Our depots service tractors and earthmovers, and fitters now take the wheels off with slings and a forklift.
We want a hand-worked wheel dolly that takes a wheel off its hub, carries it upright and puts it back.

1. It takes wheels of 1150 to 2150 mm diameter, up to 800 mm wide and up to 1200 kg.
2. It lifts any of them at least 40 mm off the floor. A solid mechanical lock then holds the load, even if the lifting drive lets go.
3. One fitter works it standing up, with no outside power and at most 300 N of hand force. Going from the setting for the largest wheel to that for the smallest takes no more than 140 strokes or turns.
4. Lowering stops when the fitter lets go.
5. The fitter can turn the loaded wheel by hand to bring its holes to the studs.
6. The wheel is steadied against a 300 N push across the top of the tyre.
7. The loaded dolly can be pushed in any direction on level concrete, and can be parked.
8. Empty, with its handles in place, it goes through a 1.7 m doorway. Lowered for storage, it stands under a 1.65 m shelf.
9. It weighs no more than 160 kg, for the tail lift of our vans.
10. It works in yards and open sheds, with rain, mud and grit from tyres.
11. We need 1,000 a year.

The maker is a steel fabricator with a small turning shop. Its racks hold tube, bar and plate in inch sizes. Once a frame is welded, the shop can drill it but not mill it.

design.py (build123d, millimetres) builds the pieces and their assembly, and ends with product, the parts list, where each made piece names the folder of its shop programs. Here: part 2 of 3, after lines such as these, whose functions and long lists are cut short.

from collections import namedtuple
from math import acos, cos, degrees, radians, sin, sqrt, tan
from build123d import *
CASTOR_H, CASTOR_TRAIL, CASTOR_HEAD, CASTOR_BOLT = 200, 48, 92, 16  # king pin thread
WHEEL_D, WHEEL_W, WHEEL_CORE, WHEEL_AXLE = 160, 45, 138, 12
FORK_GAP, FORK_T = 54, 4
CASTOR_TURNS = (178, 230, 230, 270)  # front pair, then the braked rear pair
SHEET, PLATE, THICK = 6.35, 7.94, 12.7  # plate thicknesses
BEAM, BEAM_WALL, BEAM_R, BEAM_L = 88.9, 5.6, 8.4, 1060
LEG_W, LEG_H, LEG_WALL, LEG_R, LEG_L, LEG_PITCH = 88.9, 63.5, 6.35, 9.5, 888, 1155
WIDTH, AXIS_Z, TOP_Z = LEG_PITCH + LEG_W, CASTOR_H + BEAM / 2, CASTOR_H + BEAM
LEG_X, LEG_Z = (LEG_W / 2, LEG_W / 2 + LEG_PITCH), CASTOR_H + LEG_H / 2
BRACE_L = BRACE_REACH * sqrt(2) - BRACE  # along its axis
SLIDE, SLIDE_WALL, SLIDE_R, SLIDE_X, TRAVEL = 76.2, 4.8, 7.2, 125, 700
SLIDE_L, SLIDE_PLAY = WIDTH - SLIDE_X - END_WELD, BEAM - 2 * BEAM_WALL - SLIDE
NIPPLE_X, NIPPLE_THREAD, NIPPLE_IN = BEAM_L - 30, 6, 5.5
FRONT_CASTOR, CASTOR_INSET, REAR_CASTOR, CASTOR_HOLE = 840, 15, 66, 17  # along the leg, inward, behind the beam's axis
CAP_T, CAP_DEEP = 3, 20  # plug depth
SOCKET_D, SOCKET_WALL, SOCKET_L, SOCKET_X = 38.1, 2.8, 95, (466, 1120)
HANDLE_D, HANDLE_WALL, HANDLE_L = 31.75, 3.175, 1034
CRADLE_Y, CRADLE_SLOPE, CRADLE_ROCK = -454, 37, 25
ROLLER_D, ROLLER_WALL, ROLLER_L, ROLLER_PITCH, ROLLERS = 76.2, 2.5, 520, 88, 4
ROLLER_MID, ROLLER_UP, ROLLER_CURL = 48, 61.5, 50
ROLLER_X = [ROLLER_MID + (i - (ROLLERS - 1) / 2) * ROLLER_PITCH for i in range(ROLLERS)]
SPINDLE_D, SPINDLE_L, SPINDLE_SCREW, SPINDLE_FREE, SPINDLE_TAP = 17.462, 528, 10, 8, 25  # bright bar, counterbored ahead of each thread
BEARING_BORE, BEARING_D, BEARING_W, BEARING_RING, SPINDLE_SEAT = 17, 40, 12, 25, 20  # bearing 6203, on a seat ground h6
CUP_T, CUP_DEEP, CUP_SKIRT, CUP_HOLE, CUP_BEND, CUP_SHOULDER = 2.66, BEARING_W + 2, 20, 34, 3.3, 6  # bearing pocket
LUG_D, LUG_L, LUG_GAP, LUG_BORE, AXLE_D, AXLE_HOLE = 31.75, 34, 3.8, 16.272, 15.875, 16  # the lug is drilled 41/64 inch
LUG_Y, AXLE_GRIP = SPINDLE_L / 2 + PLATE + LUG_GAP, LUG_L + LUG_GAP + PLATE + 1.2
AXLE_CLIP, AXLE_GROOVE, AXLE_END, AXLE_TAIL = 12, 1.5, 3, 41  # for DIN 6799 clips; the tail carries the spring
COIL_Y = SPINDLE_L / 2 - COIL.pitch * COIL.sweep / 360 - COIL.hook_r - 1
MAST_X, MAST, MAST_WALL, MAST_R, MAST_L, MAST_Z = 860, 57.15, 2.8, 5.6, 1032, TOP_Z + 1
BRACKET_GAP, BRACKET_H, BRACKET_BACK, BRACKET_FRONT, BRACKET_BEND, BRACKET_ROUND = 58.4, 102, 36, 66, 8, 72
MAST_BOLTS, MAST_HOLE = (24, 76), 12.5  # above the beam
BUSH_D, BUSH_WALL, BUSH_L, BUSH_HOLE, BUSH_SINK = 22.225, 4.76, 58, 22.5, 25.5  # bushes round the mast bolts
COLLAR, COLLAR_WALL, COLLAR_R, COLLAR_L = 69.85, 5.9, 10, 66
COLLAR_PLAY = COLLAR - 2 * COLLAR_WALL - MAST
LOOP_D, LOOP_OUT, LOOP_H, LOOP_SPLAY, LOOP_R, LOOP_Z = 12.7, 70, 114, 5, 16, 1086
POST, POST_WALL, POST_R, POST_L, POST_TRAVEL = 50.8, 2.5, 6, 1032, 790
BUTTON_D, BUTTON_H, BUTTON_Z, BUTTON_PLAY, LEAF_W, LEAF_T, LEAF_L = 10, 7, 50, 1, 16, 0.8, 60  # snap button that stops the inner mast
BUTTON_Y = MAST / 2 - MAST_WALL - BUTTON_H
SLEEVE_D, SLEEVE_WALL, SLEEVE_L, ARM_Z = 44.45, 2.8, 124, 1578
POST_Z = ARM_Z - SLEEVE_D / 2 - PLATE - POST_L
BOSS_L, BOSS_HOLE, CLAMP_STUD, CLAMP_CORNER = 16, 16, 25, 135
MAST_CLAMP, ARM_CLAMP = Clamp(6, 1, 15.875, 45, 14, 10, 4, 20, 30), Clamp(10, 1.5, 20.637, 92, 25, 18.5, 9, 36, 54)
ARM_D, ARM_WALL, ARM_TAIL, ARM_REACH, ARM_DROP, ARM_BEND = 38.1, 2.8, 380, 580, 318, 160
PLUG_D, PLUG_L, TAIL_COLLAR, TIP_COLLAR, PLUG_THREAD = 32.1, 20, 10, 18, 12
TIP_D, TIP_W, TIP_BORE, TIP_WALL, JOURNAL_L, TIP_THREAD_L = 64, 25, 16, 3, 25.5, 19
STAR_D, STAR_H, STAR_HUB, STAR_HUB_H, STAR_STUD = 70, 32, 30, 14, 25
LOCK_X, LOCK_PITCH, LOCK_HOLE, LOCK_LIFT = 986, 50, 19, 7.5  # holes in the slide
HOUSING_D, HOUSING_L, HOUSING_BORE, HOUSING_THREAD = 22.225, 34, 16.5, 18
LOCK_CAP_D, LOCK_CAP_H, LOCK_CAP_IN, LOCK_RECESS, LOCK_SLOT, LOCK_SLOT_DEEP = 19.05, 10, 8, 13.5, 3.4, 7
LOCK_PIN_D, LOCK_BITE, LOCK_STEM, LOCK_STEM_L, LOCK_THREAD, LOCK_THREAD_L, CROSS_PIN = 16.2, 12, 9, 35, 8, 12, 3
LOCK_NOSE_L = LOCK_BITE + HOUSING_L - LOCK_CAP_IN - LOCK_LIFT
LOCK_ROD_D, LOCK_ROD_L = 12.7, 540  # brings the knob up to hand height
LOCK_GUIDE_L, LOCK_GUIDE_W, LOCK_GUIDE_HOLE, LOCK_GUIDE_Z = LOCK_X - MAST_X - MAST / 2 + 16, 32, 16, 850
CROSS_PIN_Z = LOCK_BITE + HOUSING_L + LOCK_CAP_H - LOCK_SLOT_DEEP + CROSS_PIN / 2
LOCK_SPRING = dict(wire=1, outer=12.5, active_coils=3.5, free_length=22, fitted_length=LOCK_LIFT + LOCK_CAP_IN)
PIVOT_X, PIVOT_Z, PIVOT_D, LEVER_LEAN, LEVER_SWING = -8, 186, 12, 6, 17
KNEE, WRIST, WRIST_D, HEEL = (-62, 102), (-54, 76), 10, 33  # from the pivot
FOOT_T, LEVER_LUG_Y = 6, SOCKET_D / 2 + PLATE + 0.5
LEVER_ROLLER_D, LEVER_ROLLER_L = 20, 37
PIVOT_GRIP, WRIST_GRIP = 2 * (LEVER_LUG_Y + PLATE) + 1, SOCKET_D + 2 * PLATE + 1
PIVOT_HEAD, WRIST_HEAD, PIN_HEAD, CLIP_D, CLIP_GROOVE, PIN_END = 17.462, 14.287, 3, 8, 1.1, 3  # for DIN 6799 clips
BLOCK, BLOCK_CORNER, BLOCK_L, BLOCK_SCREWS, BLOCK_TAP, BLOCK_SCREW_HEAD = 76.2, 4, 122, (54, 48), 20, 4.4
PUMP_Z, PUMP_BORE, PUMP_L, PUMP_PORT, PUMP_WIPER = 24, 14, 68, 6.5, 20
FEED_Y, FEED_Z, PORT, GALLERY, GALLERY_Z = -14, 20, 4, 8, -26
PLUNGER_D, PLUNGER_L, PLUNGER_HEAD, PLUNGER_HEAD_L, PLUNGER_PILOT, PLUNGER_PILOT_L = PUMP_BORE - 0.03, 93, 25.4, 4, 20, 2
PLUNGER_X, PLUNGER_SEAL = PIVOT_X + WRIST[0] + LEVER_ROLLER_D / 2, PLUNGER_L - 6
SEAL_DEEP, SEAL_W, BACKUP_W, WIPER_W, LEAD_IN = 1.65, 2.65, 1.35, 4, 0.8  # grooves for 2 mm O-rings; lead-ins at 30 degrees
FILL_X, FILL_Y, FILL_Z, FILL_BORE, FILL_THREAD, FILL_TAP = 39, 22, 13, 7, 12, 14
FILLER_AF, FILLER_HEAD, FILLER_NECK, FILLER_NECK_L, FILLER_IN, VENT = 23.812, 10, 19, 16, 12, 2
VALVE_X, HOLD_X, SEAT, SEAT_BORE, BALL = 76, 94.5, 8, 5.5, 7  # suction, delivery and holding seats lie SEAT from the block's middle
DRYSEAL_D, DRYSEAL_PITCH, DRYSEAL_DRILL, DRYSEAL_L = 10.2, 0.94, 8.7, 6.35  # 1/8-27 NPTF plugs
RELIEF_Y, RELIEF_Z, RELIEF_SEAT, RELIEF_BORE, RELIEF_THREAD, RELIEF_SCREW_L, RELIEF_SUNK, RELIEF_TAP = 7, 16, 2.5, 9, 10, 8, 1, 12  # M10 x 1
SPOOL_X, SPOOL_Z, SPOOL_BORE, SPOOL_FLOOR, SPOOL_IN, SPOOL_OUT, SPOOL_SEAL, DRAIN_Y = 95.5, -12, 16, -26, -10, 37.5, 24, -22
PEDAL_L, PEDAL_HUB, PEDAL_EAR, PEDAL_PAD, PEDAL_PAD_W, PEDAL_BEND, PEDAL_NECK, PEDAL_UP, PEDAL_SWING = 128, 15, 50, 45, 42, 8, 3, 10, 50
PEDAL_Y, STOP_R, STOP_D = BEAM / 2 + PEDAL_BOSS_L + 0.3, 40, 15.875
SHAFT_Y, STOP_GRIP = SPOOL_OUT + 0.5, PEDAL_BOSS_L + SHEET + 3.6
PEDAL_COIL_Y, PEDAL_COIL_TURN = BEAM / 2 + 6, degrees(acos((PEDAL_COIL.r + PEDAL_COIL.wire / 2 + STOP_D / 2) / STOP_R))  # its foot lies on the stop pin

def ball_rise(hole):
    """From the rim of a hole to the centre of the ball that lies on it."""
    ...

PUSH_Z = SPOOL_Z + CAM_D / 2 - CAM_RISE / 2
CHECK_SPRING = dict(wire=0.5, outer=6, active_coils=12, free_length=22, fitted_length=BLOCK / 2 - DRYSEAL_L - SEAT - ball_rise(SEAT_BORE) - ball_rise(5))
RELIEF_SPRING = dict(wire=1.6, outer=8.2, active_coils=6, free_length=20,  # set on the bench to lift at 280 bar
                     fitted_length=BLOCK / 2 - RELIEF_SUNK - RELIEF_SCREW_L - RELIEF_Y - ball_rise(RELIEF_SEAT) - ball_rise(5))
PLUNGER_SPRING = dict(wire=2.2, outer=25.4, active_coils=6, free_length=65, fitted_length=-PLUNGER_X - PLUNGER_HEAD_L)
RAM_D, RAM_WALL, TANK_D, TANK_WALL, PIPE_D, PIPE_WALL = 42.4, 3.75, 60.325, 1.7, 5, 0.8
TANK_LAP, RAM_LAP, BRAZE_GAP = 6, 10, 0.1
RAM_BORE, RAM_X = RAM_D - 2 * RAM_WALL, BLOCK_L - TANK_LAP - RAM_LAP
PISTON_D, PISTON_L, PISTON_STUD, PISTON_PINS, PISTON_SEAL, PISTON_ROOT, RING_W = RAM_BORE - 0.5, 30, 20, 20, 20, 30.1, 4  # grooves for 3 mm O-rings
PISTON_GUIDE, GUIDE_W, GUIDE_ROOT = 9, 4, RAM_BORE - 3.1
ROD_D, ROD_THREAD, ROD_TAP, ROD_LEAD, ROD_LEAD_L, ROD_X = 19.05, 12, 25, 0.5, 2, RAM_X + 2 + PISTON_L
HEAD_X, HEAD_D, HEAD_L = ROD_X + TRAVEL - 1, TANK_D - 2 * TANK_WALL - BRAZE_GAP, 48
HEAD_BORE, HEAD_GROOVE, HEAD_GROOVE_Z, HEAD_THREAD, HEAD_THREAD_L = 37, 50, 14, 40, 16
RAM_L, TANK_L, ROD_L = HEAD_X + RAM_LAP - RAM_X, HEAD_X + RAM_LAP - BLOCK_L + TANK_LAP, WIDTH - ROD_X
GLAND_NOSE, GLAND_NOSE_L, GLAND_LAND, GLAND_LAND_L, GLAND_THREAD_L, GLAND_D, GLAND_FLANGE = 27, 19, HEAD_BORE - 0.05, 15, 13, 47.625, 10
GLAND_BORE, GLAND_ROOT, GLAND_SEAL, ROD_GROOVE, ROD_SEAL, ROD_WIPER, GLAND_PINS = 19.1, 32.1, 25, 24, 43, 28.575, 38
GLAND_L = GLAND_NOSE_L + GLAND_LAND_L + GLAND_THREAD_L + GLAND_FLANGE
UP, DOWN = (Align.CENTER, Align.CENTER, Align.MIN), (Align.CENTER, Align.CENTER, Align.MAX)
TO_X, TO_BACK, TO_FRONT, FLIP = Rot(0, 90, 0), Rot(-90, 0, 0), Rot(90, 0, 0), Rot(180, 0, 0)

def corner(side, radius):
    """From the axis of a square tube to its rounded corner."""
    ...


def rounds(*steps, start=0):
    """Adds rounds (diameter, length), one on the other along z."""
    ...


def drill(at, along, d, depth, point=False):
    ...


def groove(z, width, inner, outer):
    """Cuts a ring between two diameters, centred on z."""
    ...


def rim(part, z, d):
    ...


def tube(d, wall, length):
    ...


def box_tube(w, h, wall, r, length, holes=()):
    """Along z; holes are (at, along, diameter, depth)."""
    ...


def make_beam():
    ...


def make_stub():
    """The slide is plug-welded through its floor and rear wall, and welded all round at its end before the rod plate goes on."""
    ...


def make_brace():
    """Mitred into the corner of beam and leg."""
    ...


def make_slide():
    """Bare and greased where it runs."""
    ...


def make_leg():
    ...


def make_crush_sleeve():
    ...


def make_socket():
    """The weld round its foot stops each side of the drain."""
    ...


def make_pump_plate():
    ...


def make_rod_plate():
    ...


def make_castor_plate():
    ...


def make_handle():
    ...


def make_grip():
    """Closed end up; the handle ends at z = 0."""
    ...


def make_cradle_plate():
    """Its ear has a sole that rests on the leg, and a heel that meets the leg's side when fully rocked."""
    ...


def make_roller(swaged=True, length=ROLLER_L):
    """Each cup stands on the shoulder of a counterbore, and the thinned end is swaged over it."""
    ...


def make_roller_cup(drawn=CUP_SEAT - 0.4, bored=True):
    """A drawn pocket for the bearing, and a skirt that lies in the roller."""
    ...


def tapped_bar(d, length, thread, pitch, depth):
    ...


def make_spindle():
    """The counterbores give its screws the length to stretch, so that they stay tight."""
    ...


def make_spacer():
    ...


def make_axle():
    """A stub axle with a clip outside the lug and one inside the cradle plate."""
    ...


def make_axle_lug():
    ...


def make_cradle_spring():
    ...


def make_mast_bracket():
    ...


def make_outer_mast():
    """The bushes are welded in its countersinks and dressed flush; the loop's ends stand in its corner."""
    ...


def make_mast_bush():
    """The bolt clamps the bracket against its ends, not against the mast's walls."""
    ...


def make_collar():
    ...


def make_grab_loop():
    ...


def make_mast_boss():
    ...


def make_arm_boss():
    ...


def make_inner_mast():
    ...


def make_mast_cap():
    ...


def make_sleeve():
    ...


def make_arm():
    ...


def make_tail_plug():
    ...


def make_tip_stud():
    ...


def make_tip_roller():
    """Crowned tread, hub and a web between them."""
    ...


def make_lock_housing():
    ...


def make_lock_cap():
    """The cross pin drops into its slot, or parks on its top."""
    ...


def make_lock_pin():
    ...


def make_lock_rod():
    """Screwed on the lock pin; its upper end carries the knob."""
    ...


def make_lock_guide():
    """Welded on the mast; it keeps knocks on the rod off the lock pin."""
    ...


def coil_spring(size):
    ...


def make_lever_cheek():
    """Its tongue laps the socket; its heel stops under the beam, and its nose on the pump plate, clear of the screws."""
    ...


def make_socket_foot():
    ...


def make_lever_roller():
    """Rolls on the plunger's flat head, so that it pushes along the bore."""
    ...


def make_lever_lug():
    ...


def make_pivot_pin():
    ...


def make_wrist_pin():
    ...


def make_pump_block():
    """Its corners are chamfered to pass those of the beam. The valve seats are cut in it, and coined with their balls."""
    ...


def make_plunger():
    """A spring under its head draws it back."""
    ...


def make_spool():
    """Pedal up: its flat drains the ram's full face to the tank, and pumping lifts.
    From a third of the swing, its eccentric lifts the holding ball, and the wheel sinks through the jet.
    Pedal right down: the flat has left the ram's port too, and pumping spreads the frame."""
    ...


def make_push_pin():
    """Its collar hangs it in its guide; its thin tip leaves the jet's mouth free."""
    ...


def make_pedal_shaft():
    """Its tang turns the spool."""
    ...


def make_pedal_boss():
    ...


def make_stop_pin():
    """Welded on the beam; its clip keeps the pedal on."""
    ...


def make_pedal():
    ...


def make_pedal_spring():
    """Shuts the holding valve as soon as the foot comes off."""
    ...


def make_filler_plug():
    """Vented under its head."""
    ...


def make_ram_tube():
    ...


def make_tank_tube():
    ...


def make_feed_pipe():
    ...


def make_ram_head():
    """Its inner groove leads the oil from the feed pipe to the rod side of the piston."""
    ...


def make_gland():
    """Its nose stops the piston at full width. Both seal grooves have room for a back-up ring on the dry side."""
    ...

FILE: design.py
def make_piston():
    """A guide ring keeps it off the tube; its seal has a back-up ring on each side."""
    with BuildPart() as part:
        rounds((PISTON_D, PISTON_L), (9.5, 3), (ROD_THREAD, PISTON_STUD - 3))
        chamfer(rim(part, 0, PISTON_D) + rim(part, PISTON_L, PISTON_D) + rim(part, PISTON_L + PISTON_STUD, ROD_THREAD), 1)
        groove(PISTON_SEAL, RING_W + 2 * BACKUP_W, PISTON_ROOT, RAM_D)
        groove(PISTON_GUIDE, GUIDE_W, GUIDE_ROOT, RAM_D)
        for x in (-PISTON_PINS / 2, PISTON_PINS / 2):  # for a pin spanner
            drill((x, 0, 0), (0, 0, 1), 5, 5, point=True)
    return part.part


def make_rod():
    """The gland's rings go on over the lead-in at its outer end."""
    with BuildPart() as part:
        add(tapped_bar(ROD_D, ROD_L, ROD_THREAD, 1.75, ROD_TAP))
        chamfer(rim(part, ROD_L, ROD_D), ROD_LEAD, ROD_LEAD_L, reference=part.faces().sort_by(Axis.Z)[-1])
    return part.part


# ---- Bought parts
def hexagon(af, z, height, mode=Mode.ADD):
    with BuildSketch(Plane.XY.offset(z)) as outline:
        RegularPolygon(af / 2, 6, major_radius=False)
    extrude(outline.sketch, height, mode=mode)


def hex_bolt(d, length):
    with BuildPart() as part:
        rounds((d, length), (1.75 * d, 0.625 * d), start=-length)
        chamfer(rim(part, 0.625 * d, 1.75 * d), 0.12 * d)
        with BuildPart(mode=Mode.INTERSECT):
            hexagon(1.5 * d, -length, length + d)
    return part.part


def socket_screw(length, d, head, height, key, dome=0.8):
    with BuildPart() as part:
        rounds((d, length), (head, height), start=-length)
        fillet(rim(part, height, head), dome)
        hexagon(key, height / 2, height, Mode.SUBTRACT)
    return part.part


def grub_screw(d, length, key):
    with BuildPart() as part:
        rounds((d, length), start=-length)
        hexagon(key, 0, -min(length / 2, 8), Mode.SUBTRACT)
    return part.part


def make_lock_nut():
    with BuildPart() as part:
        hexagon(18, 0, 10.8)
        rounds((16.9, 3.6), start=10.8)
        Hole(6)
    return part.part


def e_clip(groove_d, d, thickness):
    with BuildPart() as part:
        add(tube(d, (d - groove_d) / 2, thickness))
        Box(d, 0.85 * groove_d, 3, align=(Align.MIN, Align.CENTER, Align.CENTER), mode=Mode.SUBTRACT)
    return part.part


def o_ring(bore, cord):
    return Torus((bore + cord) / 2, cord / 2)


def split_ring(bore, d, width=BACKUP_W):
    with BuildPart() as part:
        add(tube(d, (d - bore) / 2, width))
        with Locations(Pos(d / 2, 0, width / 2) * Rot(45, 0, 0)):
            Box(d - bore + 2, 0.2, 10, mode=Mode.SUBTRACT)
    return part.part


def wiper(rod, d):
    """Its lip looks toward +z."""
    r = rod / 2
    with BuildPart() as part:
        with BuildSketch(Plane.XZ):
            Polygon((r + 1, 0), (d / 2 + 0.04, 0), (d / 2 + 0.04, WIPER_W), (d / 2 - 1, WIPER_W), (r + 1.7, 2), (r + 0.7, WIPER_W), (r - 0.04, WIPER_W), align=None)
        revolve(axis=Axis.Z)
    return part.part


def make_grease_nipple():
    with BuildPart() as part:
        hexagon(7, 0, 3)
        rounds((NIPPLE_THREAD, NIPPLE_IN + 3), (4.9, 3), (6.5, 4.5), start=-NIPPLE_IN)
        chamfer(rim(part, 10.5, 6.5), 1.6)
        drill((0, 0, -NIPPLE_IN), (0, 0, 1), 2.5, NIPPLE_IN + 3)
    return part.part


def make_snap_spring():
    front, back = BUTTON_Y - 1.5 * LEAF_T, POST_WALL - POST / 2 + LEAF_T / 2
    with BuildPart() as part:
        with BuildSketch(Plane.YZ):
            with BuildLine():
                FilletPolyline((front, -8), (front, LEAF_L), (back, LEAF_L), (back, -8), radius=18)
            trace(line_width=LEAF_T)
        extrude(amount=LEAF_W / 2, both=True)
    return part.part


def make_snap_button():
    """Pressed in by the outer mast, until it reaches the hole there."""
    with BuildPart() as part:
        rounds((LEAF_W, LEAF_T), (BUTTON_D, BUTTON_H), start=-LEAF_T)
        fillet(rim(part, BUTTON_H, BUTTON_D), 1.2)
    return part.part


def make_inner_ring():
    with BuildPart() as part:
        rounds((BEARING_RING, 4), (BEARING_RING + 5, BEARING_W - 8), (BEARING_RING, 4))  # the row of balls is part of this ring
        Hole(BEARING_BORE / 2)
    return part.part


def make_outer_ring():
    with BuildPart() as part:
        add(tube(BEARING_D, (BEARING_D - BEARING_RING) / 2 - 0.1, BEARING_W))
        groove(BEARING_W / 2, BEARING_W - 7.9, BEARING_BORE, BEARING_RING + 5.1)
    return part.part


def make_castor_head():
    with BuildPart() as part:
        rounds((46, 4), (30, 12.6), (CASTOR_HEAD, 10), start=-26.6)  # king pin, tapped M16
        fillet(rim(part, 0, CASTOR_HEAD), 6)
        Hole(CASTOR_BOLT / 2)
    return part.part


WHEEL_AT = Pos(CASTOR_TRAIL, 0, WHEEL_D / 2 - CASTOR_H) * TO_FRONT


def make_castor_fork(brake=False):
    half, axle = FORK_GAP / 2 + FORK_T, WHEEL_D / 2 - CASTOR_H
    with BuildPart() as part:
        rounds((CASTOR_HEAD + 4, 12), start=-22.3)
        fillet(part.edges().filter_by(GeomType.CIRCLE), 3.5)
        for y in (-half, half - FORK_T):
            with BuildSketch(Plane.XZ.offset(y)) as leg:
                Polygon((-38, -14), (-36, -50), (CASTOR_TRAIL - 8, axle - 21), (CASTOR_TRAIL + 20, axle - 14), (CASTOR_TRAIL + 4, -36), (36, -14), align=None)
                fillet(leg.vertices().sort_by(Axis.Y)[:2], 12)
            extrude(amount=FORK_T)
        drill((0, 0, 0), (0, 0, -1), 30.4, 23)
        with BuildPart(mode=Mode.PRIVATE) as bolt:
            hexagon(18, -half, -8)
            hexagon(18, half, 10)
            rounds((WHEEL_AXLE, 2 * half + 13), start=-half)
            if brake:  # the brake's rocker pedal is part of the fork
                with Locations(Pos(0, 0, half) * Rot(0, 0, 30)):
                    Box(110, 22, 3, align=UP)
                    with Locations((-43, 9.5), (43, 9.5)):
                        Box(24, 3, 34, align=UP)
        add(WHEEL_AT * bolt.part)
    return part.part


def make_castor_wheel():
    with BuildPart() as part:
        Cylinder(WHEEL_CORE / 2, WHEEL_W)
        for z in (-WHEEL_W / 2, WHEEL_W / 2):
            groove(z, 14, 40, WHEEL_CORE - 16)
        Cylinder(18, FORK_GAP - 0.6)
        Hole(WHEEL_AXLE / 2 + 0.1)
    return part.part


def make_castor_tread():
    with BuildPart() as part:
        Cylinder(WHEEL_D / 2, WHEEL_W)
        fillet(part.edges().filter_by(GeomType.CIRCLE), 6)
        Hole(WHEEL_CORE / 2)
    return part.part

def make_leg_cap():
    w, h, r = LEG_W - 2 * LEG_WALL + 0.08, LEG_H - 2 * LEG_WALL + 0.08, LEG_R - LEG_WALL + 0.04
    with BuildPart() as part:
        with BuildSketch():
            RectangleRounded(LEG_W, LEG_H, LEG_R)
        extrude(amount=CAP_T)
        fillet(part.edges().group_by(Axis.Z)[-1], 2)
        add(Pos(0, 0, -CAP_DEEP) * box_tube(w, h, 2.5, r, CAP_DEEP))
    return part.part


def clamp_stud(clamp):
    with BuildPart() as part:
        rounds((clamp.thread, CLAMP_STUD), (clamp.collar, clamp.seat), (0.6 * clamp.hub, clamp.seat), start=-CLAMP_STUD)
    return part.part


def clamp_lever(clamp):
    hub = clamp.hub
    with BuildPart() as part:
        for x, z, w, h in ((0, 0.7 * clamp.top, 0.3, 0.25), (0.3 * clamp.length, 0.86 * clamp.top, 0.27, 0.2), (clamp.length, clamp.tip - 0.2 * hub, 0.34, 0.2)):
            with BuildSketch(Plane.YZ.offset(x)):
                with Locations((0, z)):
                    Ellipse(w * hub, h * hub)
        loft()
        with Locations((0, 0, clamp.seat)):
            Cone(hub / 2, 0.44 * hub, clamp.top - clamp.seat, align=UP)
        fillet(rim(part, clamp.top, 0.88 * hub), 1)
        drill((0, 0, clamp.seat), (0, 0, 1), 0.6 * hub, clamp.seat)
    return part.part


def make_star_knob():
    with BuildPart() as part:
        with BuildSketch(Plane.XY.offset(STAR_HUB_H)) as star:
            Circle(STAR_D / 2)
            with PolarLocations(0.56 * STAR_D, 6):
                Circle(0.18 * STAR_D, mode=Mode.SUBTRACT)
            fillet(star.vertices(), 0.06 * STAR_D)
        extrude(amount=STAR_H - STAR_HUB_H)
        fillet(part.edges().group_by(Axis.Z)[-1], 3)
        rounds((PLUG_THREAD, STAR_STUD), (STAR_HUB, STAR_HUB_H), start=-STAR_STUD)
    return part.part

def make_lock_knob():
    with BuildPart() as part:
        rounds((13, 12), (38, 10))
        fillet(rim(part, 22, 38), 7)
        fillet(rim(part, 12, 38) + rim(part, 12, 13), 2.5)
        drill((0, 0, 0), (0, 0, 1), LOCK_THREAD, LOCK_THREAD_L + 2)
    return part.part


if __name__ == "__main__":
    # Places
    axis = Pos(0, 0, AXIS_Z)

    def on_axis(x):
        return axis * Location(Plane.YZ.offset(x))

    legs = [Pos(x, -BEAM / 2, LEG_Z) * TO_FRONT * Rot(0, 0, turn) for x, turn in zip(LEG_X, (0, 180))]
    braces = [Pos(x, -BEAM / 2, LEG_Z) * Rot(0, 0, turn) * Pos(BRACE_L / 2, 0, 0) * TO_FRONT for x, turn in ((LEG_W, -45), (LEG_PITCH, -135))]
    castors = [Pos(x + inward * CASTOR_INSET, y, CASTOR_H) for y in (-BEAM / 2 - FRONT_CASTOR, REAR_CASTOR) for x, inward in zip(LEG_X, (1, -1))]
    forks = [c * Rot(0, 0, turn) for c, turn in zip(castors, CASTOR_TURNS)]
    castor_tops = [c * Pos(0, 0, h) for c, h in zip(castors, (LEG_H, LEG_H, THICK, THICK))]
    axles = [Pos(LEG_W + LUG_D / 2, CRADLE_Y, LEG_Z) * Rot(0, 0, 180), Pos(LEG_PITCH - LUG_D / 2, CRADLE_Y, LEG_Z)]
    cradles = [a * Rot(0, -CRADLE_SLOPE, 0) for a in axles]
    rollers = [c * Pos(x, 0, ROLLER_UP) * TO_FRONT for c in cradles for x in ROLLER_X]
    roller_ends = [r * end for r in rollers for end in (Pos(), FLIP)]
    lugs = [a * TO_FRONT * Rot(0, 0, -90) * end * Pos(0, 0, LUG_Y) for a in axles for end in (Pos(), FLIP)]
    axle_pins = [p * Pos(0, 0, LUG_L) * FLIP for p in lugs]
    coils = [a * TO_FRONT * Pos(0, 0, COIL_Y) * Rot(0, 0, 90) for a in axles]
    bearings = [e * Pos(0, 0, ROLLER_L / 2 - CUP_DEEP) for e in roller_ends]
    mast = Pos(MAST_X, 0, 0)
    mast_corner = mast * Rot(0, 0, CLAMP_CORNER)
    collar_z, post = MAST_Z + MAST_L - COLLAR_L, mast * Pos(0, 0, POST_Z)
    mast_stop = post * Pos(0, BUTTON_Y, BUTTON_Z) * TO_BACK
    mast_bolts = [mast * Pos(0, 0, TOP_Z + z) * TO_FRONT for z in MAST_BOLTS]
    arm = mast * Pos(0, 0, ARM_Z)
    tail, tip = arm * Pos(0, ARM_TAIL, 0) * TO_BACK, arm * Pos(0, -ARM_REACH, -ARM_DROP) * FLIP
    clamp_axes = [mast_corner * Pos(0, 0, collar_z + COLLAR_L / 2) * TO_X, arm * TO_X]
    clamps = [clamp_axes[0] * Pos(0, 0, corner(POST, POST_R) + CLAMP_STUD) * Rot(0, 0, 45), clamp_axes[1] * Pos(0, 0, ARM_D / 2 + CLAMP_STUD) * Rot(0, 0, -15)]
    lock, lock_pin = Pos(LOCK_X, 0, TOP_Z), Pos(LOCK_X, 0, TOP_Z - LOCK_BITE)
    pivot = Pos(PIVOT_X, 0, PIVOT_Z)
    wrist, plunger = pivot * Pos(WRIST[0], 0, WRIST[1]), axis * Pos(PLUNGER_X, 0, PUMP_Z) * TO_X
    sockets = [Pos(x, 0, TOP_Z) for x in SOCKET_X]
    knee = pivot * Pos(KNEE[0], 0, KNEE[1]) * Rot(0, -LEVER_LEAN, 0)
    handles = [sockets[0], knee * Pos(0, 0, FOOT_T)]
    valves = [axis * Pos(VALVE_X, 0, 0), axis * Pos(VALVE_X, 0, FEED_Z) * TO_FRONT, axis * Pos(HOLD_X, FEED_Y, 0)]
    relief = axis * Pos(VALVE_X, 0, RELIEF_Z) * TO_BACK
    balls = [*[v * Pos(0, 0, SEAT + ball_rise(SEAT_BORE)) for v in valves], relief * Pos(0, 0, RELIEF_Y + ball_rise(RELIEF_SEAT))]
    ball_springs = [b * Pos(0, 0, ball_rise(5)) for b in balls]
    push_pin = valves[2] * Pos(0, 0, PUSH_Z)
    spool, pedal = [axis * Pos(SPOOL_X, 0, SPOOL_Z) * TO_BACK * Rot(0, 0, -up) for up in (PEDAL_SWING / 2, PEDAL_UP)]
    stop_pin, pedal_coil = pedal * Pos(STOP_R, 0, BEAM / 2), pedal * Pos(0, 0, PEDAL_COIL_Y) * Rot(0, 0, PEDAL_COIL_TURN)
    filler, piston, gland = axis * Pos(FILL_X, FILL_Y, BLOCK / 2), on_axis(ROD_X - PISTON_L), on_axis(ROD_X + TRAVEL)

    leg, cap, socket, lug, cradle_plate, roller, cup = make_leg(), make_leg_cap(), make_socket(), make_axle_lug(), make_cradle_plate(), make_roller(), make_roller_cup()
    spindle, spacer, spring, button = make_spindle(), make_spacer(), make_cradle_spring(), socket_screw(30, SPINDLE_SCREW, 17.5, 5.5, 6, dome=4.6)
    inner_ring, outer_ring = make_inner_ring(), make_outer_ring()
    head, wheel, tread, fork, braked_fork = make_castor_head(), make_castor_wheel(), make_castor_tread(), make_castor_fork(), make_castor_fork(brake=True)

    assembly = Compound(children=[
        on_axis(0) * make_beam(),  # Beam-1
        on_axis(BEAM_L) * make_stub(),  # Stub-1
        on_axis(SLIDE_X) * Pos(SLIDE_PLAY / 2, -SLIDE_PLAY / 2) * make_slide(),  # Slide-1
        axis * Pos(NIPPLE_X, BEAM / 2, 0) * TO_BACK * make_grease_nipple(),  # Grease nipple-1
        *[p * leg for p in legs],  # Leg
        *[p * Pos(0, 0, LEG_L) * cap for p in legs],  # Leg cap
        *[p * make_brace() for p in braces],  # Brace
        on_axis(-PLATE) * make_pump_plate(),  # Pump plate-1
        on_axis(WIDTH) * make_rod_plate(),  # Rod plate-1
        *[Pos(x, BEAM / 2, CASTOR_H + z) * Rot(0, turn, 0) * make_castor_plate() for x, z, turn in zip(LEG_X, (0, THICK), (0, 180))],  # Castor plate
        *[p * socket for p in sockets],  # Socket
        *[p * make_handle() for p in handles],  # Handle
        *[p * Pos(0, 0, HANDLE_L) * make_grip() for p in handles],  # Grip
        *[p * head for p in castors[:2]],  # Castor head
        *[p * fork for p in forks[:2]],  # Castor fork
        *[p * WHEEL_AT * wheel for p in forks[:2]],  # Castor wheel
        *[p * WHEEL_AT * tread for p in forks[:2]],  # Castor tread
        *[p * head for p in castors[2:]],  # Braked castor head
        *[p * braked_fork for p in forks[2:]],  # Braked castor fork
        *[p * WHEEL_AT * wheel for p in forks[2:]],  # Braked castor wheel
        *[p * WHEEL_AT * tread for p in forks[2:]],  # Braked castor tread
        *[p * make_crush_sleeve() for p in castors[:2]],  # Crush sleeve
        *[p * tube(30, 6.5, 3) for p in castor_tops],  # Castor washer
        *[p * Pos(0, 0, 3) * hex_bolt(CASTOR_BOLT, 90) for p in castor_tops[:2]],  # Front castor bolt
        *[p * Pos(0, 0, 3) * hex_bolt(CASTOR_BOLT, 40) for p in castor_tops[2:]],  # Rear castor bolt
        *[p * lug for p in lugs],  # Axle lug
        *[p * Pos(0, 0, -LUG_GAP / 2 - 1.5) * tube(30, 6.5, 3) for p in lugs],  # Axle washer
        *[p * make_axle() for p in axle_pins],  # Axle
        *[p * Pos(0, 0, z + 0.1) * Rot(0, 0, 180) * e_clip(AXLE_CLIP, 23, 1.3) for p in axle_pins for z in (-AXLE_GROOVE, AXLE_GRIP)],  # Axle clip
        *[c * TO_FRONT * Pos(0, 0, z) * cradle_plate for c in cradles for z in (SPINDLE_L / 2, -SPINDLE_L / 2 - PLATE)],  # Cradle plate
        *[p * spring for p in coils],  # Cradle spring
        *[p * roller for p in rollers],  # Roller
        *[p * Pos(0, 0, -SPINDLE_L / 2) * spindle for p in rollers],  # Spindle
        *[p * Pos(0, 0, ROLLER_L / 2) * cup for p in roller_ends],  # Roller cup
        *[p * outer_ring for p in bearings],  # Bearing outer ring
        *[p * inner_ring for p in bearings],  # Bearing inner ring
        *[p * Pos(0, 0, BEARING_W + 0.25) * spacer for p in bearings],  # Spacer
        *[p * Pos(0, 0, SPINDLE_L / 2 + PLATE) * button for p in roller_ends],  # Spindle screw
        mast * Pos(0, 0, TOP_Z) * make_mast_bracket(),  # Mast bracket-1
        *[p * Pos(0, 0, BRACKET_GAP / 2 + SHEET) * hex_bolt(12, 90) for p in mast_bolts],  # Mast bolt
        *[p * FLIP * Pos(0, 0, BRACKET_GAP / 2 + SHEET) * make_lock_nut() for p in mast_bolts],  # Mast nut
        mast * Pos(0, 0, MAST_Z) * make_outer_mast(),  # Outer mast-1
        *[p * Pos(0, 0, -BUSH_L / 2) * make_mast_bush() for p in mast_bolts],  # Mast bush
        mast * Pos(-COLLAR_PLAY / 2, COLLAR_PLAY / 2, collar_z) * make_collar(),  # Collar-1
        mast_corner * Pos(corner(MAST, MAST_R), 0, LOOP_Z) * make_grab_loop(),  # Grab loop-1
        clamp_axes[0] * Pos(0, 0, corner(MAST, MAST_R)) * make_mast_boss(),  # Mast boss-1
        clamp_axes[1] * Pos(0, 0, SLEEVE_D / 2) * make_arm_boss(),  # Arm boss-1
        clamps[0] * clamp_stud(MAST_CLAMP),  # Mast clamp stud-1
        clamps[0] * clamp_lever(MAST_CLAMP),  # Mast clamp lever-1
        clamps[1] * clamp_stud(ARM_CLAMP),  # Arm clamp stud-1
        clamps[1] * clamp_lever(ARM_CLAMP),  # Arm clamp lever-1
        post * make_inner_mast(),  # Inner mast-1
        post * Pos(0, 0, BUTTON_Z) * make_snap_spring(),  # Snap spring-1
        mast_stop * make_snap_button(),  # Snap button-1
        post * Pos(0, 0, POST_L) * make_mast_cap(),  # Mast cap-1
        arm * TO_FRONT * Pos(0, 0, -SLEEVE_L / 2) * make_sleeve(),  # Sleeve-1
        arm * make_arm(),  # Arm-1
        tail * make_tail_plug(),  # Tail plug-1
        tail * Pos(0, 0, TAIL_COLLAR) * make_star_knob(),  # Star knob-1
        tip * make_tip_stud(),  # Tip stud-1
        tip * Pos(0, 0, TIP_COLLAR + JOURNAL_L / 2) * make_tip_roller(),  # Tip roller-1
        tip * Pos(0, 0, TIP_COLLAR + JOURNAL_L) * tube(24, 5.5, 2.5),  # Tip washer-1
        tip * Pos(0, 0, TIP_COLLAR + JOURNAL_L + 2.5) * make_lock_nut(),  # Tip nut-1
        lock * make_lock_housing(),  # Lock housing-1
        lock * Pos(0, 0, HOUSING_L) * make_lock_cap(),  # Lock cap-1
        lock_pin * make_lock_pin(),  # Lock pin-1
        lock_pin * Pos(0, 0, LOCK_NOSE_L) * coil_spring(LOCK_SPRING),  # Lock spring-1
        lock_pin * Pos(-8, 0, CROSS_PIN_Z) * TO_X * tube(CROSS_PIN + 0.06, 0.6, 16),  # Cross pin-1
        lock_pin * Pos(0, 0, LOCK_NOSE_L + LOCK_STEM_L) * make_lock_rod(),  # Lock rod-1
        lock_pin * Pos(0, 0, LOCK_NOSE_L + LOCK_STEM_L + LOCK_ROD_L) * make_lock_knob(),  # Lock knob-1
        mast * Pos(MAST / 2, 0, LOCK_GUIDE_Z) * make_lock_guide(),  # Lock guide-1
        *[pivot * TO_FRONT * Pos(0, 0, z) * make_lever_lug() for z in (LEVER_LUG_Y, -LEVER_LUG_Y - PLATE)],  # Lever lug
        *[pivot * TO_FRONT * Pos(0, 0, z) * make_lever_cheek() for z in (SOCKET_D / 2, -SOCKET_D / 2 - PLATE)],  # Lever cheek
        knee * make_socket_foot(),  # Socket foot-1
        handles[1] * socket,  # Lever socket-1
        pivot * TO_BACK * Pos(0, 0, -PIVOT_GRIP / 2) * make_pivot_pin(),  # Pivot pin-1
        wrist * TO_BACK * Pos(0, 0, -WRIST_GRIP / 2) * make_wrist_pin(),  # Wrist pin-1
        wrist * TO_BACK * Pos(0, 0, -LEVER_ROLLER_L / 2) * make_lever_roller(),  # Lever roller-1
        *[p * TO_BACK * Pos(0, 0, grip / 2 + 0.05) * e_clip(CLIP_D, 16, 1) for p, grip in ((pivot, PIVOT_GRIP), (wrist, WRIST_GRIP))],  # Clip
        axis * make_pump_block(),  # Pump block-1
        *[on_axis(-PLATE) * p * FLIP * socket_screw(25, 8, 14, BLOCK_SCREW_HEAD, 5, dome=3.7) for p in GridLocations(*BLOCK_SCREWS, 2, 2)],  # Block screw
        plunger * make_plunger(),  # Plunger-1
        plunger * Pos(0, 0, PLUNGER_SEAL) * o_ring(10.5, 2),  # Plunger seal-1

        plunger * Pos(0, 0, PLUNGER_SEAL - SEAL_W / 2) * FLIP * split_ring(PUMP_BORE - 2 * SEAL_DEEP, PUMP_BORE),  # Plunger back-up ring-1
        plunger * Pos(0, 0, WIPER_W - PLUNGER_X) * FLIP * wiper(PUMP_BORE, PUMP_WIPER),  # Plunger wiper-1
        plunger * Pos(0, 0, PLUNGER_HEAD_L) * coil_spring(PLUNGER_SPRING),  # Plunger spring-1
        *[p * Sphere(BALL / 2) for p in balls],  # Ball
        *[p * coil_spring(CHECK_SPRING) for p in ball_springs[:3]],  # Check spring
        ball_springs[3] * coil_spring(RELIEF_SPRING),  # Relief spring-1
        *[p * Pos(0, 0, BLOCK / 2) * grub_screw(DRYSEAL_D, DRYSEAL_L, 4.76) for p in valves],  # Pressure plug
        relief * Pos(0, 0, BLOCK / 2 - RELIEF_SUNK) * grub_screw(RELIEF_THREAD, RELIEF_SCREW_L, 5),  # Relief screw-1
        push_pin * make_push_pin(),  # Push pin-1
        spool * make_spool(),  # Spool-1
        spool * Pos(0, 0, SPOOL_SEAL) * o_ring(12.5, 2),  # Spool seal-1

        spool * Pos(0, 0, SHAFT_Y) * make_pedal_shaft(),  # Pedal shaft-1
        pedal * Pos(0, 0, BEAM / 2) * make_pedal_boss(),  # Pedal boss-1
        pedal * Pos(0, 0, PEDAL_Y) * make_pedal(),  # Pedal-1
        pedal_coil * make_pedal_spring(),  # Pedal spring-1
        stop_pin * make_stop_pin(),  # Stop pin-1
        stop_pin * Pos(0, 0, STOP_GRIP - 3) * tube(30, 6.5, 3),  # Pedal washer-1
        stop_pin * Pos(0, 0, STOP_GRIP + 0.1) * Rot(0, 0, 90 + PEDAL_UP) * e_clip(AXLE_CLIP, 23, 1.3),  # Pedal clip-1
        filler * tube(16, 1.9, 1.5),  # Filler ring-1
        filler * Pos(0, 0, 1.5) * make_filler_plug(),  # Filler plug-1
        on_axis(RAM_X) * make_ram_tube(),  # Ram tube-1
        on_axis(RAM_X) * Pos(FEED_Y, FEED_Z) * make_feed_pipe(),  # Feed pipe-1
        on_axis(BLOCK_L - TANK_LAP) * make_tank_tube(),  # Tank tube-1
        on_axis(HEAD_X) * make_ram_head(),  # Ram head-1
        gland * make_gland(),  # Gland-1
        gland * Pos(0, 0, GLAND_SEAL) * o_ring(32, 3),  # Gland seal-1
        gland * Pos(0, 0, GLAND_SEAL + RING_W / 2) * split_ring(GLAND_ROOT, HEAD_BORE),  # Gland back-up ring-1
        gland * Pos(0, 0, ROD_SEAL) * o_ring(18.5, 3),  # Rod seal-1
        gland * Pos(0, 0, ROD_SEAL + RING_W / 2) * split_ring(ROD_D, ROD_GROOVE),  # Rod back-up ring-1
        gland * Pos(0, 0, GLAND_L - WIPER_W) * wiper(ROD_D, ROD_WIPER),  # Rod wiper-1
        piston * make_piston(),  # Piston-1
        piston * Pos(0, 0, PISTON_SEAL) * o_ring(29.5, 3),  # Piston seal-1
        *[piston * Pos(0, 0, PISTON_SEAL) * end * Pos(0, 0, RING_W / 2) * split_ring(PISTON_ROOT, RAM_BORE) for end in (Pos(), FLIP)],  # Back-up ring
        piston * Pos(0, 0, PISTON_GUIDE - GUIDE_W / 2) * split_ring(GUIDE_ROOT, RAM_BORE, GUIDE_W),  # Guide ring-1
        on_axis(ROD_X) * make_rod(),  # Rod-1
        on_axis(WIDTH + PLATE) * tube(24, 5.5, 2.5),  # Rod washer-1
        on_axis(WIDTH + PLATE + 2.5) * hex_bolt(ROD_THREAD, 30),  # Rod bolt-1
    ])

    def at(place, *offset):
        return list((place * Pos(*offset)).position)

    def way(place):
        return list(place.z_axis.direction)

    def copies(name, first, last=None):
        """Copies 1 to first, or first to last."""
        return [f"{name}-{i}" for i in (range(first, last + 1) if last else range(1, first + 1))]

    def one(*names):
        return [f"{name}-1" for name in names]

    def made(material, finish, *names):
        return {name: {"folder": name.lower().replace(" ", "_"), "material": material, "finish": finish} for name in names}

    def bought(name, material, finish, grams, **more):
        return {"bought": name, "material": material, "finish": finish, "grams": grams, **more}

    def thread(male, d, pitch, start, end):
        start, end = [(0, 0, p) if isinstance(p, (int, float)) else p for p in (start, end)]
        return {"male": male, "d": d, "pitch": pitch, "from": start, "to": end}

    def joint(name, kind, on, place, **more):
        return {"name": name, "type": kind, "on": on, "moves": name, "at": at(place), "axis": way(place), **more}

    def put(names, direction=None, travel=0, **more):
        names = [names] if isinstance(names, str) else names
        return {"put": names, "from": direction, "travel": travel, **more} if direction else {"put": names, **more}

    def group(name, *steps):
        return {"group": name, "steps": list(steps)}

    RED, BLACK, ZINC = "#b81f28 paint", "#1d1d1d paint", "zinc steel"
    S235, S355, FREE, SPRING = "mild steel S235", "structural steel S355", "free-cutting steel 11SMnPb30", "spring steel"
    pieces = {
        **made(S355, RED, "Beam", "Stub", "Slide", "Leg", "Brace", "Pump plate", "Rod plate", "Castor plate", "Socket", "Axle lug", "Lever lug", "Lock housing", "Crush sleeve",
               "Pedal boss", "Stop pin"),
        **made(S235, RED, "Mast bracket"),
        **made(S355, BLACK, "Handle", "Cradle plate", "Lever cheek", "Lock guide", "Socket foot", "Outer mast", "Mast bush", "Collar", "Pedal shaft"),
        **made(S235, BLACK, "Grab loop", "Mast boss", "Pedal"),
        **made(S235, "chrome", "Inner mast", "Mast cap", "Sleeve", "Arm boss", "Tail plug", "Tip stud"),
        **made(S355, "chrome", "Arm"),
        **made(S235, ZINC, "Roller"),
        **made(S355, "steel", "Pump block", "Ram tube", "Feed pipe", "Tank tube", "Ram head"),
        **made(FREE, ZINC, "Spacer", "Filler plug", "Lock rod"),
        **made(FREE, "blackened steel", "Lock cap"),
        **made("steel C45", "blackened steel", "Spindle"),
        **made("alloy steel 42CrMo4", "steel", "Piston"),
        **made("tool steel O1", "steel", "Push pin"),
        **made("alloy steel 42CrMo4", ZINC, "Pivot pin"),
        **made("alloy steel 42CrMo4", "blackened steel", "Axle", "Lock pin", "Wrist pin"),
        **made("case-hardening steel 16MnCr5", "steel", "Plunger", "Spool"),
        **made("case-hardening steel 16MnCr5", "blackened steel", "Lever roller"),
        **made("hardened shaft steel", "chrome", "Rod"),
        **made("brass C360", "brass", "Gland"),
        **made("steel DC01", ZINC, "Roller cup"),
        **made(SPRING, "steel", "Cradle spring", "Lock spring", "Check spring", "Relief spring"),
        **made(SPRING, "blackened steel", "Pedal spring", "Plunger spring"),
        **made("rubber EPDM", "#262626 plastic", "Grip"),
        **made("PA6", "black plastic", "Tip roller"),
        "Lever socket": {"folder": "socket", "material": S355, "finish": BLACK},
        **{f"{kind} {part}": bought(f"swivel castor 160 x 45 polyurethane, M16 king pin, {extra}450 kg", material, finish, grams)
           for kind, extra in (("Castor", ""), ("Braked castor", "side brake, "))
           for part, material, finish, grams in (("head", ZINC, ZINC, 450), ("fork", ZINC, ZINC, 1000), ("wheel", "PA6", "#b4aca0 plastic", 550), ("tread", "polyurethane", "#4a2c22 plastic", 270))},
        **{f"Bearing {ring} ring": bought("deep-groove bearing 6203-2RS, 17 x 40 x 12", "bearing steel 100Cr6", "steel", grams) for ring, grams in (("inner", 25), ("outer", 40))},
        **{f"{kind} clamp {part}": bought(f"adjustable clamping lever M{c.thread} x {CLAMP_STUD}, lever {c.length} mm, zinc, chromed", material, finish, weight, **more)
           for kind, c, grams in (("Mast", MAST_CLAMP, (11, 28)), ("Arm", ARM_CLAMP, (53, 145)))
           for part, material, finish, weight, more in (("stud", "mild steel", ZINC, grams[0], {"threads": [thread(True, c.thread, c.pitch, 0, -CLAMP_STUD)]}),
                                                        ("lever", "zinc die casting", "chrome", grams[1], {}))},
        "Leg cap": bought("ribbed tube plug for 88.9 x 63.5 x 6.35", "polyethylene", "black plastic", 28),
        "Star knob": bought("star knob 70, M12x25 stud", "PA6-GF30", "black plastic", 115, threads=[thread(True, PLUG_THREAD, 1.75, 0, -STAR_STUD)]),
        "Lock knob": bought("mushroom knob 38, M8 bush", "PA6-GF30", "black plastic", 20, threads=[thread(False, LOCK_THREAD, 1.25, 0, LOCK_THREAD_L + 2)]),
        "Cross pin": bought("slotted spring pin ISO 8752 3 x 16", SPRING, "blackened steel", 0.6),
        # The plugs' taper is drawn parallel
        "Pressure plug": bought("flush dryseal pressure plug 1/8-27 NPTF, 350 bar", "steel", "blackened steel", 3, threads=[thread(True, DRYSEAL_D, DRYSEAL_PITCH, 0, -DRYSEAL_L)]),
        "Relief screw": bought("flat-point set screw DIN 913 M10x1 x 8", "steel", "blackened steel", 3, threads=[thread(True, RELIEF_THREAD, 1, 0, -RELIEF_SCREW_L)]),
        "Grease nipple": bought("straight grease nipple M6 x 1, hexagon 7", ZINC, ZINC, 3, threads=[thread(True, NIPPLE_THREAD, 1, 0, -NIPPLE_IN)]),
        **{f"Snap {part}": bought("tube snap button 10 mm, single, for 50.8 mm square tube", SPRING, ZINC, grams, **more) for part, grams, more in (("spring", 16, {"flexible": True}), ("button", 4, {}))},
        "Filler ring": bought("flat sealing ring DIN 7603 12 x 16 x 1.5, copper, for M12", "copper", "copper", 1),
        **{name: bought(f"scarf-cut PTFE {size}", "PTFE", "white plastic", 0.7, flexible=True) for name, size in {
            "Back-up ring": "back-up ring 30 x 35 x 1.35", "Gland back-up ring": "back-up ring 32 x 37 x 1.35", "Rod back-up ring": "back-up ring 19 x 24 x 1.35",
            "Plunger back-up ring": "back-up ring 10.7 x 14 x 1.35", "Guide ring": "guide ring 35 x 1.55 x 4"}.items()},
        "Rod wiper": bought("press-in rod wiper 19.05 x 28.575 x 4", "rubber NBR", "black plastic", 3),
        "Plunger wiper": bought("press-in rod wiper 14 x 20 x 4", "rubber NBR", "black plastic", 1.5),
        "Spindle screw": {"bought": "ISO7380 M10x30", "finish": ZINC},
        "Ball": {"bought": "BALL 7"},
        **{name: {"bought": size, "finish": "zinc flake"} for name, size in {
            "Castor washer": "ISO7089 M16", "Front castor bolt": "ISO4017 M16x90", "Rear castor bolt": "ISO4017 M16x40", "Axle washer": "ISO7089 M16", "Pedal washer": "ISO7089 M16",
            "Mast bolt": "ISO4017 M12x90", "Mast nut": "ISO7040 M12"}.items()},  # bolts are class 8.8
        **{name: {"bought": size, "finish": "black zinc flake"} for name, size in {
            "Axle clip": "DIN6799 12", "Pedal clip": "DIN6799 12", "Clip": "DIN6799 8", "Block screw": "ISO7380 M8x25"}.items()},
        **{name: {"bought": size, "material": "stainless steel 316", "finish": "stainless"} for name, size in {
            "Tip washer": "ISO7089 M12", "Tip nut": "ISO7040 M12", "Rod washer": "ISO7089 M12", "Rod bolt": "ISO4017 M12x30"}.items()},  # on chromed pieces; class A4-80
        **{name: {"bought": f"ORING {size}", "material": "rubber NBR"} for name, size in {
            "Plunger seal": "10.5x2", "Spool seal": "12.5x2", "Gland seal": "32x3", "Rod seal": "18.5x3", "Piston seal": "29.5x3"}.items()},
    }
    pieces["Roller"]["set"] = True
    gland_top = GLAND_L - GLAND_FLANGE
    for name, threads in {
        "Castor head": [thread(False, CASTOR_BOLT, 2, 0, -26)], "Braked castor head": [thread(False, CASTOR_BOLT, 2, 0, -26)],
        "Piston": [thread(True, ROD_THREAD, 1.75, PISTON_L + 3, PISTON_L + PISTON_STUD)], "Rod": [thread(False, ROD_THREAD, 1.75, 0, ROD_TAP), thread(False, ROD_THREAD, 1.75, ROD_L, ROD_L - ROD_TAP)],
        "Gland": [thread(True, HEAD_THREAD, 1.5, gland_top - GLAND_THREAD_L, gland_top - 3)], "Ram head": [thread(False, HEAD_THREAD, 1.5, HEAD_L, HEAD_L - HEAD_THREAD_L + RING_W)],
        "Lock pin": [thread(True, LOCK_THREAD, 1.25, LOCK_NOSE_L + LOCK_STEM_L + 2.5, LOCK_NOSE_L + LOCK_STEM_L + LOCK_THREAD_L)],
        "Lock rod": [thread(False, LOCK_THREAD, 1.25, 0, LOCK_THREAD_L + 2), thread(True, LOCK_THREAD, 1.25, LOCK_ROD_L + 2.5, LOCK_ROD_L + LOCK_THREAD_L)],
        "Lock cap": [thread(True, HOUSING_THREAD, 1.5, -2.5, -LOCK_CAP_IN)], "Lock housing": [thread(False, HOUSING_THREAD, 1.5, HOUSING_L, HOUSING_L - LOCK_CAP_IN - 3)],
        "Filler plug": [thread(True, FILL_THREAD, 1.5, -2.5, -FILLER_IN)],
        "Pump block": [thread(False, FILL_THREAD, 1.5, (FILL_X, FILL_Y, BLOCK / 2), (FILL_X, FILL_Y, BLOCK / 2 - FILL_TAP))],
    }.items():
        pieces[name]["threads"] = threads

    X, Y, Z, NX, NY, NZ = (1, 0, 0), (0, 1, 0), (0, 0, 1), (-1, 0, 0), (0, -1, 0), (0, 0, -1)
    sides, carriers = ("near", "far"), ("frame", "spread")
    castor_names = [(kind, i) for kind in ("Castor", "Braked castor") for i in (1, 2)]
    ball_names = ("suction", "delivery", "hold", "relief")
    ball_spring_names = (*copies("Check spring", 3), "Relief spring-1")
    arm_back, arm_out = ARM_REACH - ARM_BEND - SLEEVE_L / 2 + 11, ARM_TAIL + TAIL_COLLAR + STAR_HUB_H - SLEEVE_L / 2
    tank, rod_side, full_face = at(axis, BLOCK_L + 20, 0, GALLERY_Z), at(axis, HEAD_X - 20, 0, 13), at(axis, RAM_X + 50, 0, 0)

    def roller_steps(n):
        out = [way(p) for p in roller_ends[2 * n - 2:2 * n]]
        ends = list(zip((2 * n - 1, 2 * n), out))
        last, first = [put([f"Bearing outer ring-{i}", f"Bearing inner ring-{i}"], w, 25) for i, w in ends]
        return group(f"roller {n}", put(f"Roller-{n}"), *[put(f"Roller cup-{i}", w, 30) for i, w in ends],
                     first, put(f"Spindle-{n}", out[0], SPINDLE_L + 10), last, *[put(f"Spacer-{i}", w, 15) for i, w in ends])

    def cradle_steps(k):
        first, out, back, numbers = 8 * k + 1, way(rollers[4 * k]), way(roller_ends[8 * k + 1]), range(4 * k + 1, 4 * k + 5)
        return [*map(roller_steps, numbers),
                group(f"{sides[k]} cradle", put(f"Cradle plate-{2 * k + 2}"), *[put(f"@roller {n}", out, 30) for n in numbers],
                      put(copies("Spindle screw", first + 1, first + 7)[::2], back, 30), put(f"Cradle plate-{2 * k + 1}", out, 30),
                      put(copies("Spindle screw", first, first + 6)[::2], out, 30), put(f"Cradle spring-{k + 1}", back, 20)),
                put(f"@{sides[k]} cradle", (1 - 2 * k, 0, 0), 250), put(copies("Axle washer", 2 * k + 1, 2 * k + 2), (1 - 2 * k, 0, -0.5), 60),
                *[put(f"Axle-{i + 1}", way(axle_pins[i]), 100) for i in (2 * k, 2 * k + 1)], put(copies("Axle clip", 4 * k + 1, 4 * k + 4), NZ, 25)]

    def castor_steps(n):
        kind, i = castor_names[n]
        return [put([f"{kind} {part}-{i}" for part in ("head", "fork", "wheel", "tread")], NZ, 40), put(f"Castor washer-{n + 1}", Z, 20),
                put(f"{'Front' if n < 2 else 'Rear'} castor bolt-{i}", Z, 120)]

    product = {
        "name": "Wheel dolly for tractor wheels, 1200 kg", "yearly": 1000, "pieces": pieces,
        "bodies": {
            "frame": ["Beam-1"],
            "spread": [*one("Stub", "Slide", "Rod plate", "Rod", "Rod bolt", "Rod washer", "Piston", "Piston seal", "Guide ring"), *copies("Back-up ring", 2), "Leg-2", "Brace-2", "Leg cap-2", "Castor plate-2", "Socket-2",
                       "Castor head-2", "Braked castor head-2", "Crush sleeve-2", "Castor washer-2", "Castor washer-4", "Front castor bolt-2", "Rear castor bolt-2",
                       *copies("Axle", 3, 4), *copies("Axle lug", 3, 4), *copies("Axle washer", 3, 4), *copies("Axle clip", 5, 8), "Cradle spring-2"],
            **{f"{side} cradle": [*copies("Cradle plate", 2 * k + 1, 2 * k + 2), *copies("Spindle", 4 * k + 1, 4 * k + 4),
                                  *[c for name in ("Bearing inner ring", "Spacer", "Spindle screw") for c in copies(name, 8 * k + 1, 8 * k + 8)]] for k, side in enumerate(sides)},
            **{f"roller {n}": [f"Roller-{n}", *copies("Roller cup", 2 * n - 1, 2 * n), *copies("Bearing outer ring", 2 * n - 1, 2 * n)] for n in range(1, 9)},
            **{f"swivel {n + 1}": [f"{kind} fork-{i}"] for n, (kind, i) in enumerate(castor_names)},
            **{f"wheel {n + 1}": [f"{kind} wheel-{i}", f"{kind} tread-{i}"] for n, (kind, i) in enumerate(castor_names)},
            "lever": [*copies("Lever cheek", 2), *one("Socket foot", "Lever socket", "Wrist pin"), "Clip-2"], "lever roller": ["Lever roller-1"],
            "plunger": one("Plunger", "Plunger seal", "Plunger back-up ring", "Plunger spring"),
            "steering handle": ["Handle-1", "Grip-1"], "pump handle": ["Handle-2", "Grip-2"],
            **{name: [f"Ball-{n + 1}"] for n, name in enumerate(ball_names)},
            "valve": one("Spool", "Spool seal", "Pedal", "Pedal shaft"),
            "push pin": ["Push pin-1"],
            "lock": one("Lock pin", "Cross pin", "Lock rod", "Lock knob"),
            "mast": one("Inner mast", "Snap spring", "Mast cap", "Sleeve", "Arm boss"), "mast stop": ["Snap button-1"],
            "arm": one("Arm", "Tail plug", "Star knob", "Tip stud", "Tip washer", "Tip nut"), "tip roller": ["Tip roller-1"],
            "mast clamp": one("Mast clamp stud", "Mast clamp lever"), "arm clamp": one("Arm clamp stud", "Arm clamp lever"),
        },

        # Plugs and the relief screw also have anaerobic sealant; castor and rod bolts, spindle and block screws,
        # gland, piston, lock cap, lock rod and knobs have threadlocker
        "joins": [
            # MIG welds
            *[["Beam-1", c, "weld"] for c in [*one("Leg", "Brace", "Pump plate", "Castor plate", "Socket", "Mast bracket", "Lock housing", "Pedal boss", "Stop pin"), *copies("Lever lug", 2)]],
            *[["Stub-1", c, "weld"] for c in ("Slide-1", "Leg-2", "Brace-2", "Rod plate-1", "Castor plate-2", "Socket-2")],
            *[[plate, f"{name}-{i}", "weld"] for i, plate in ((1, "Pump plate-1"), (2, "Rod plate-1")) for name in ("Leg", "Castor plate")],
            *[[f"Leg-{i}", f"{name}-{i}", "weld"] for i in (1, 2) for name in ("Brace", "Crush sleeve")],
            *[["Pump plate-1", c, "weld"] for c in copies("Lever lug", 2)],
            *[[f"Leg-{(i + 1) // 2}", f"Axle lug-{i}", "weld"] for i in range(1, 5)],
            *[["Outer mast-1", c, "weld"] for c in copies("Mast bush", 2)],
            *[[c, cheek, "weld"] for c in one("Lever socket", "Socket foot") for cheek in copies("Lever cheek", 2)],
            *[[*one(a, b), "weld"] for a, b in (("Outer mast", "Collar"), ("Outer mast", "Grab loop"), ("Outer mast", "Lock guide"), ("Collar", "Mast boss"), ("Inner mast", "Mast cap"),
                                                ("Mast cap", "Sleeve"), ("Sleeve", "Arm boss"), ("Arm", "Tail plug"), ("Arm", "Tip stud"),
                                                ("Lever socket", "Socket foot"), ("Pedal", "Pedal shaft"))],
            # The ram is copper-brazed in one heat
            *[[*one(end, pipe), "braze"] for end in ("Pump block", "Ram head") for pipe in ("Ram tube", "Feed pipe", "Tank tube")],
            *[[f"Roller-{(i + 1) // 2}", f"Roller cup-{i}", "crimp"] for i in range(1, 17)],
            *[[f"Roller cup-{i}", f"Bearing outer ring-{i}", "press"] for i in range(1, 17)],
            *[[f"{a}-{i}", f"{b}-{i}", "press"] for a, b in (("Leg", "Leg cap"), ("Handle", "Grip")) for i in (1, 2)],
            *[[*one(a, b), "press"] for a, b in (("Lock pin", "Cross pin"), ("Gland", "Rod wiper"), ("Pump block", "Plunger wiper"))],
        ],
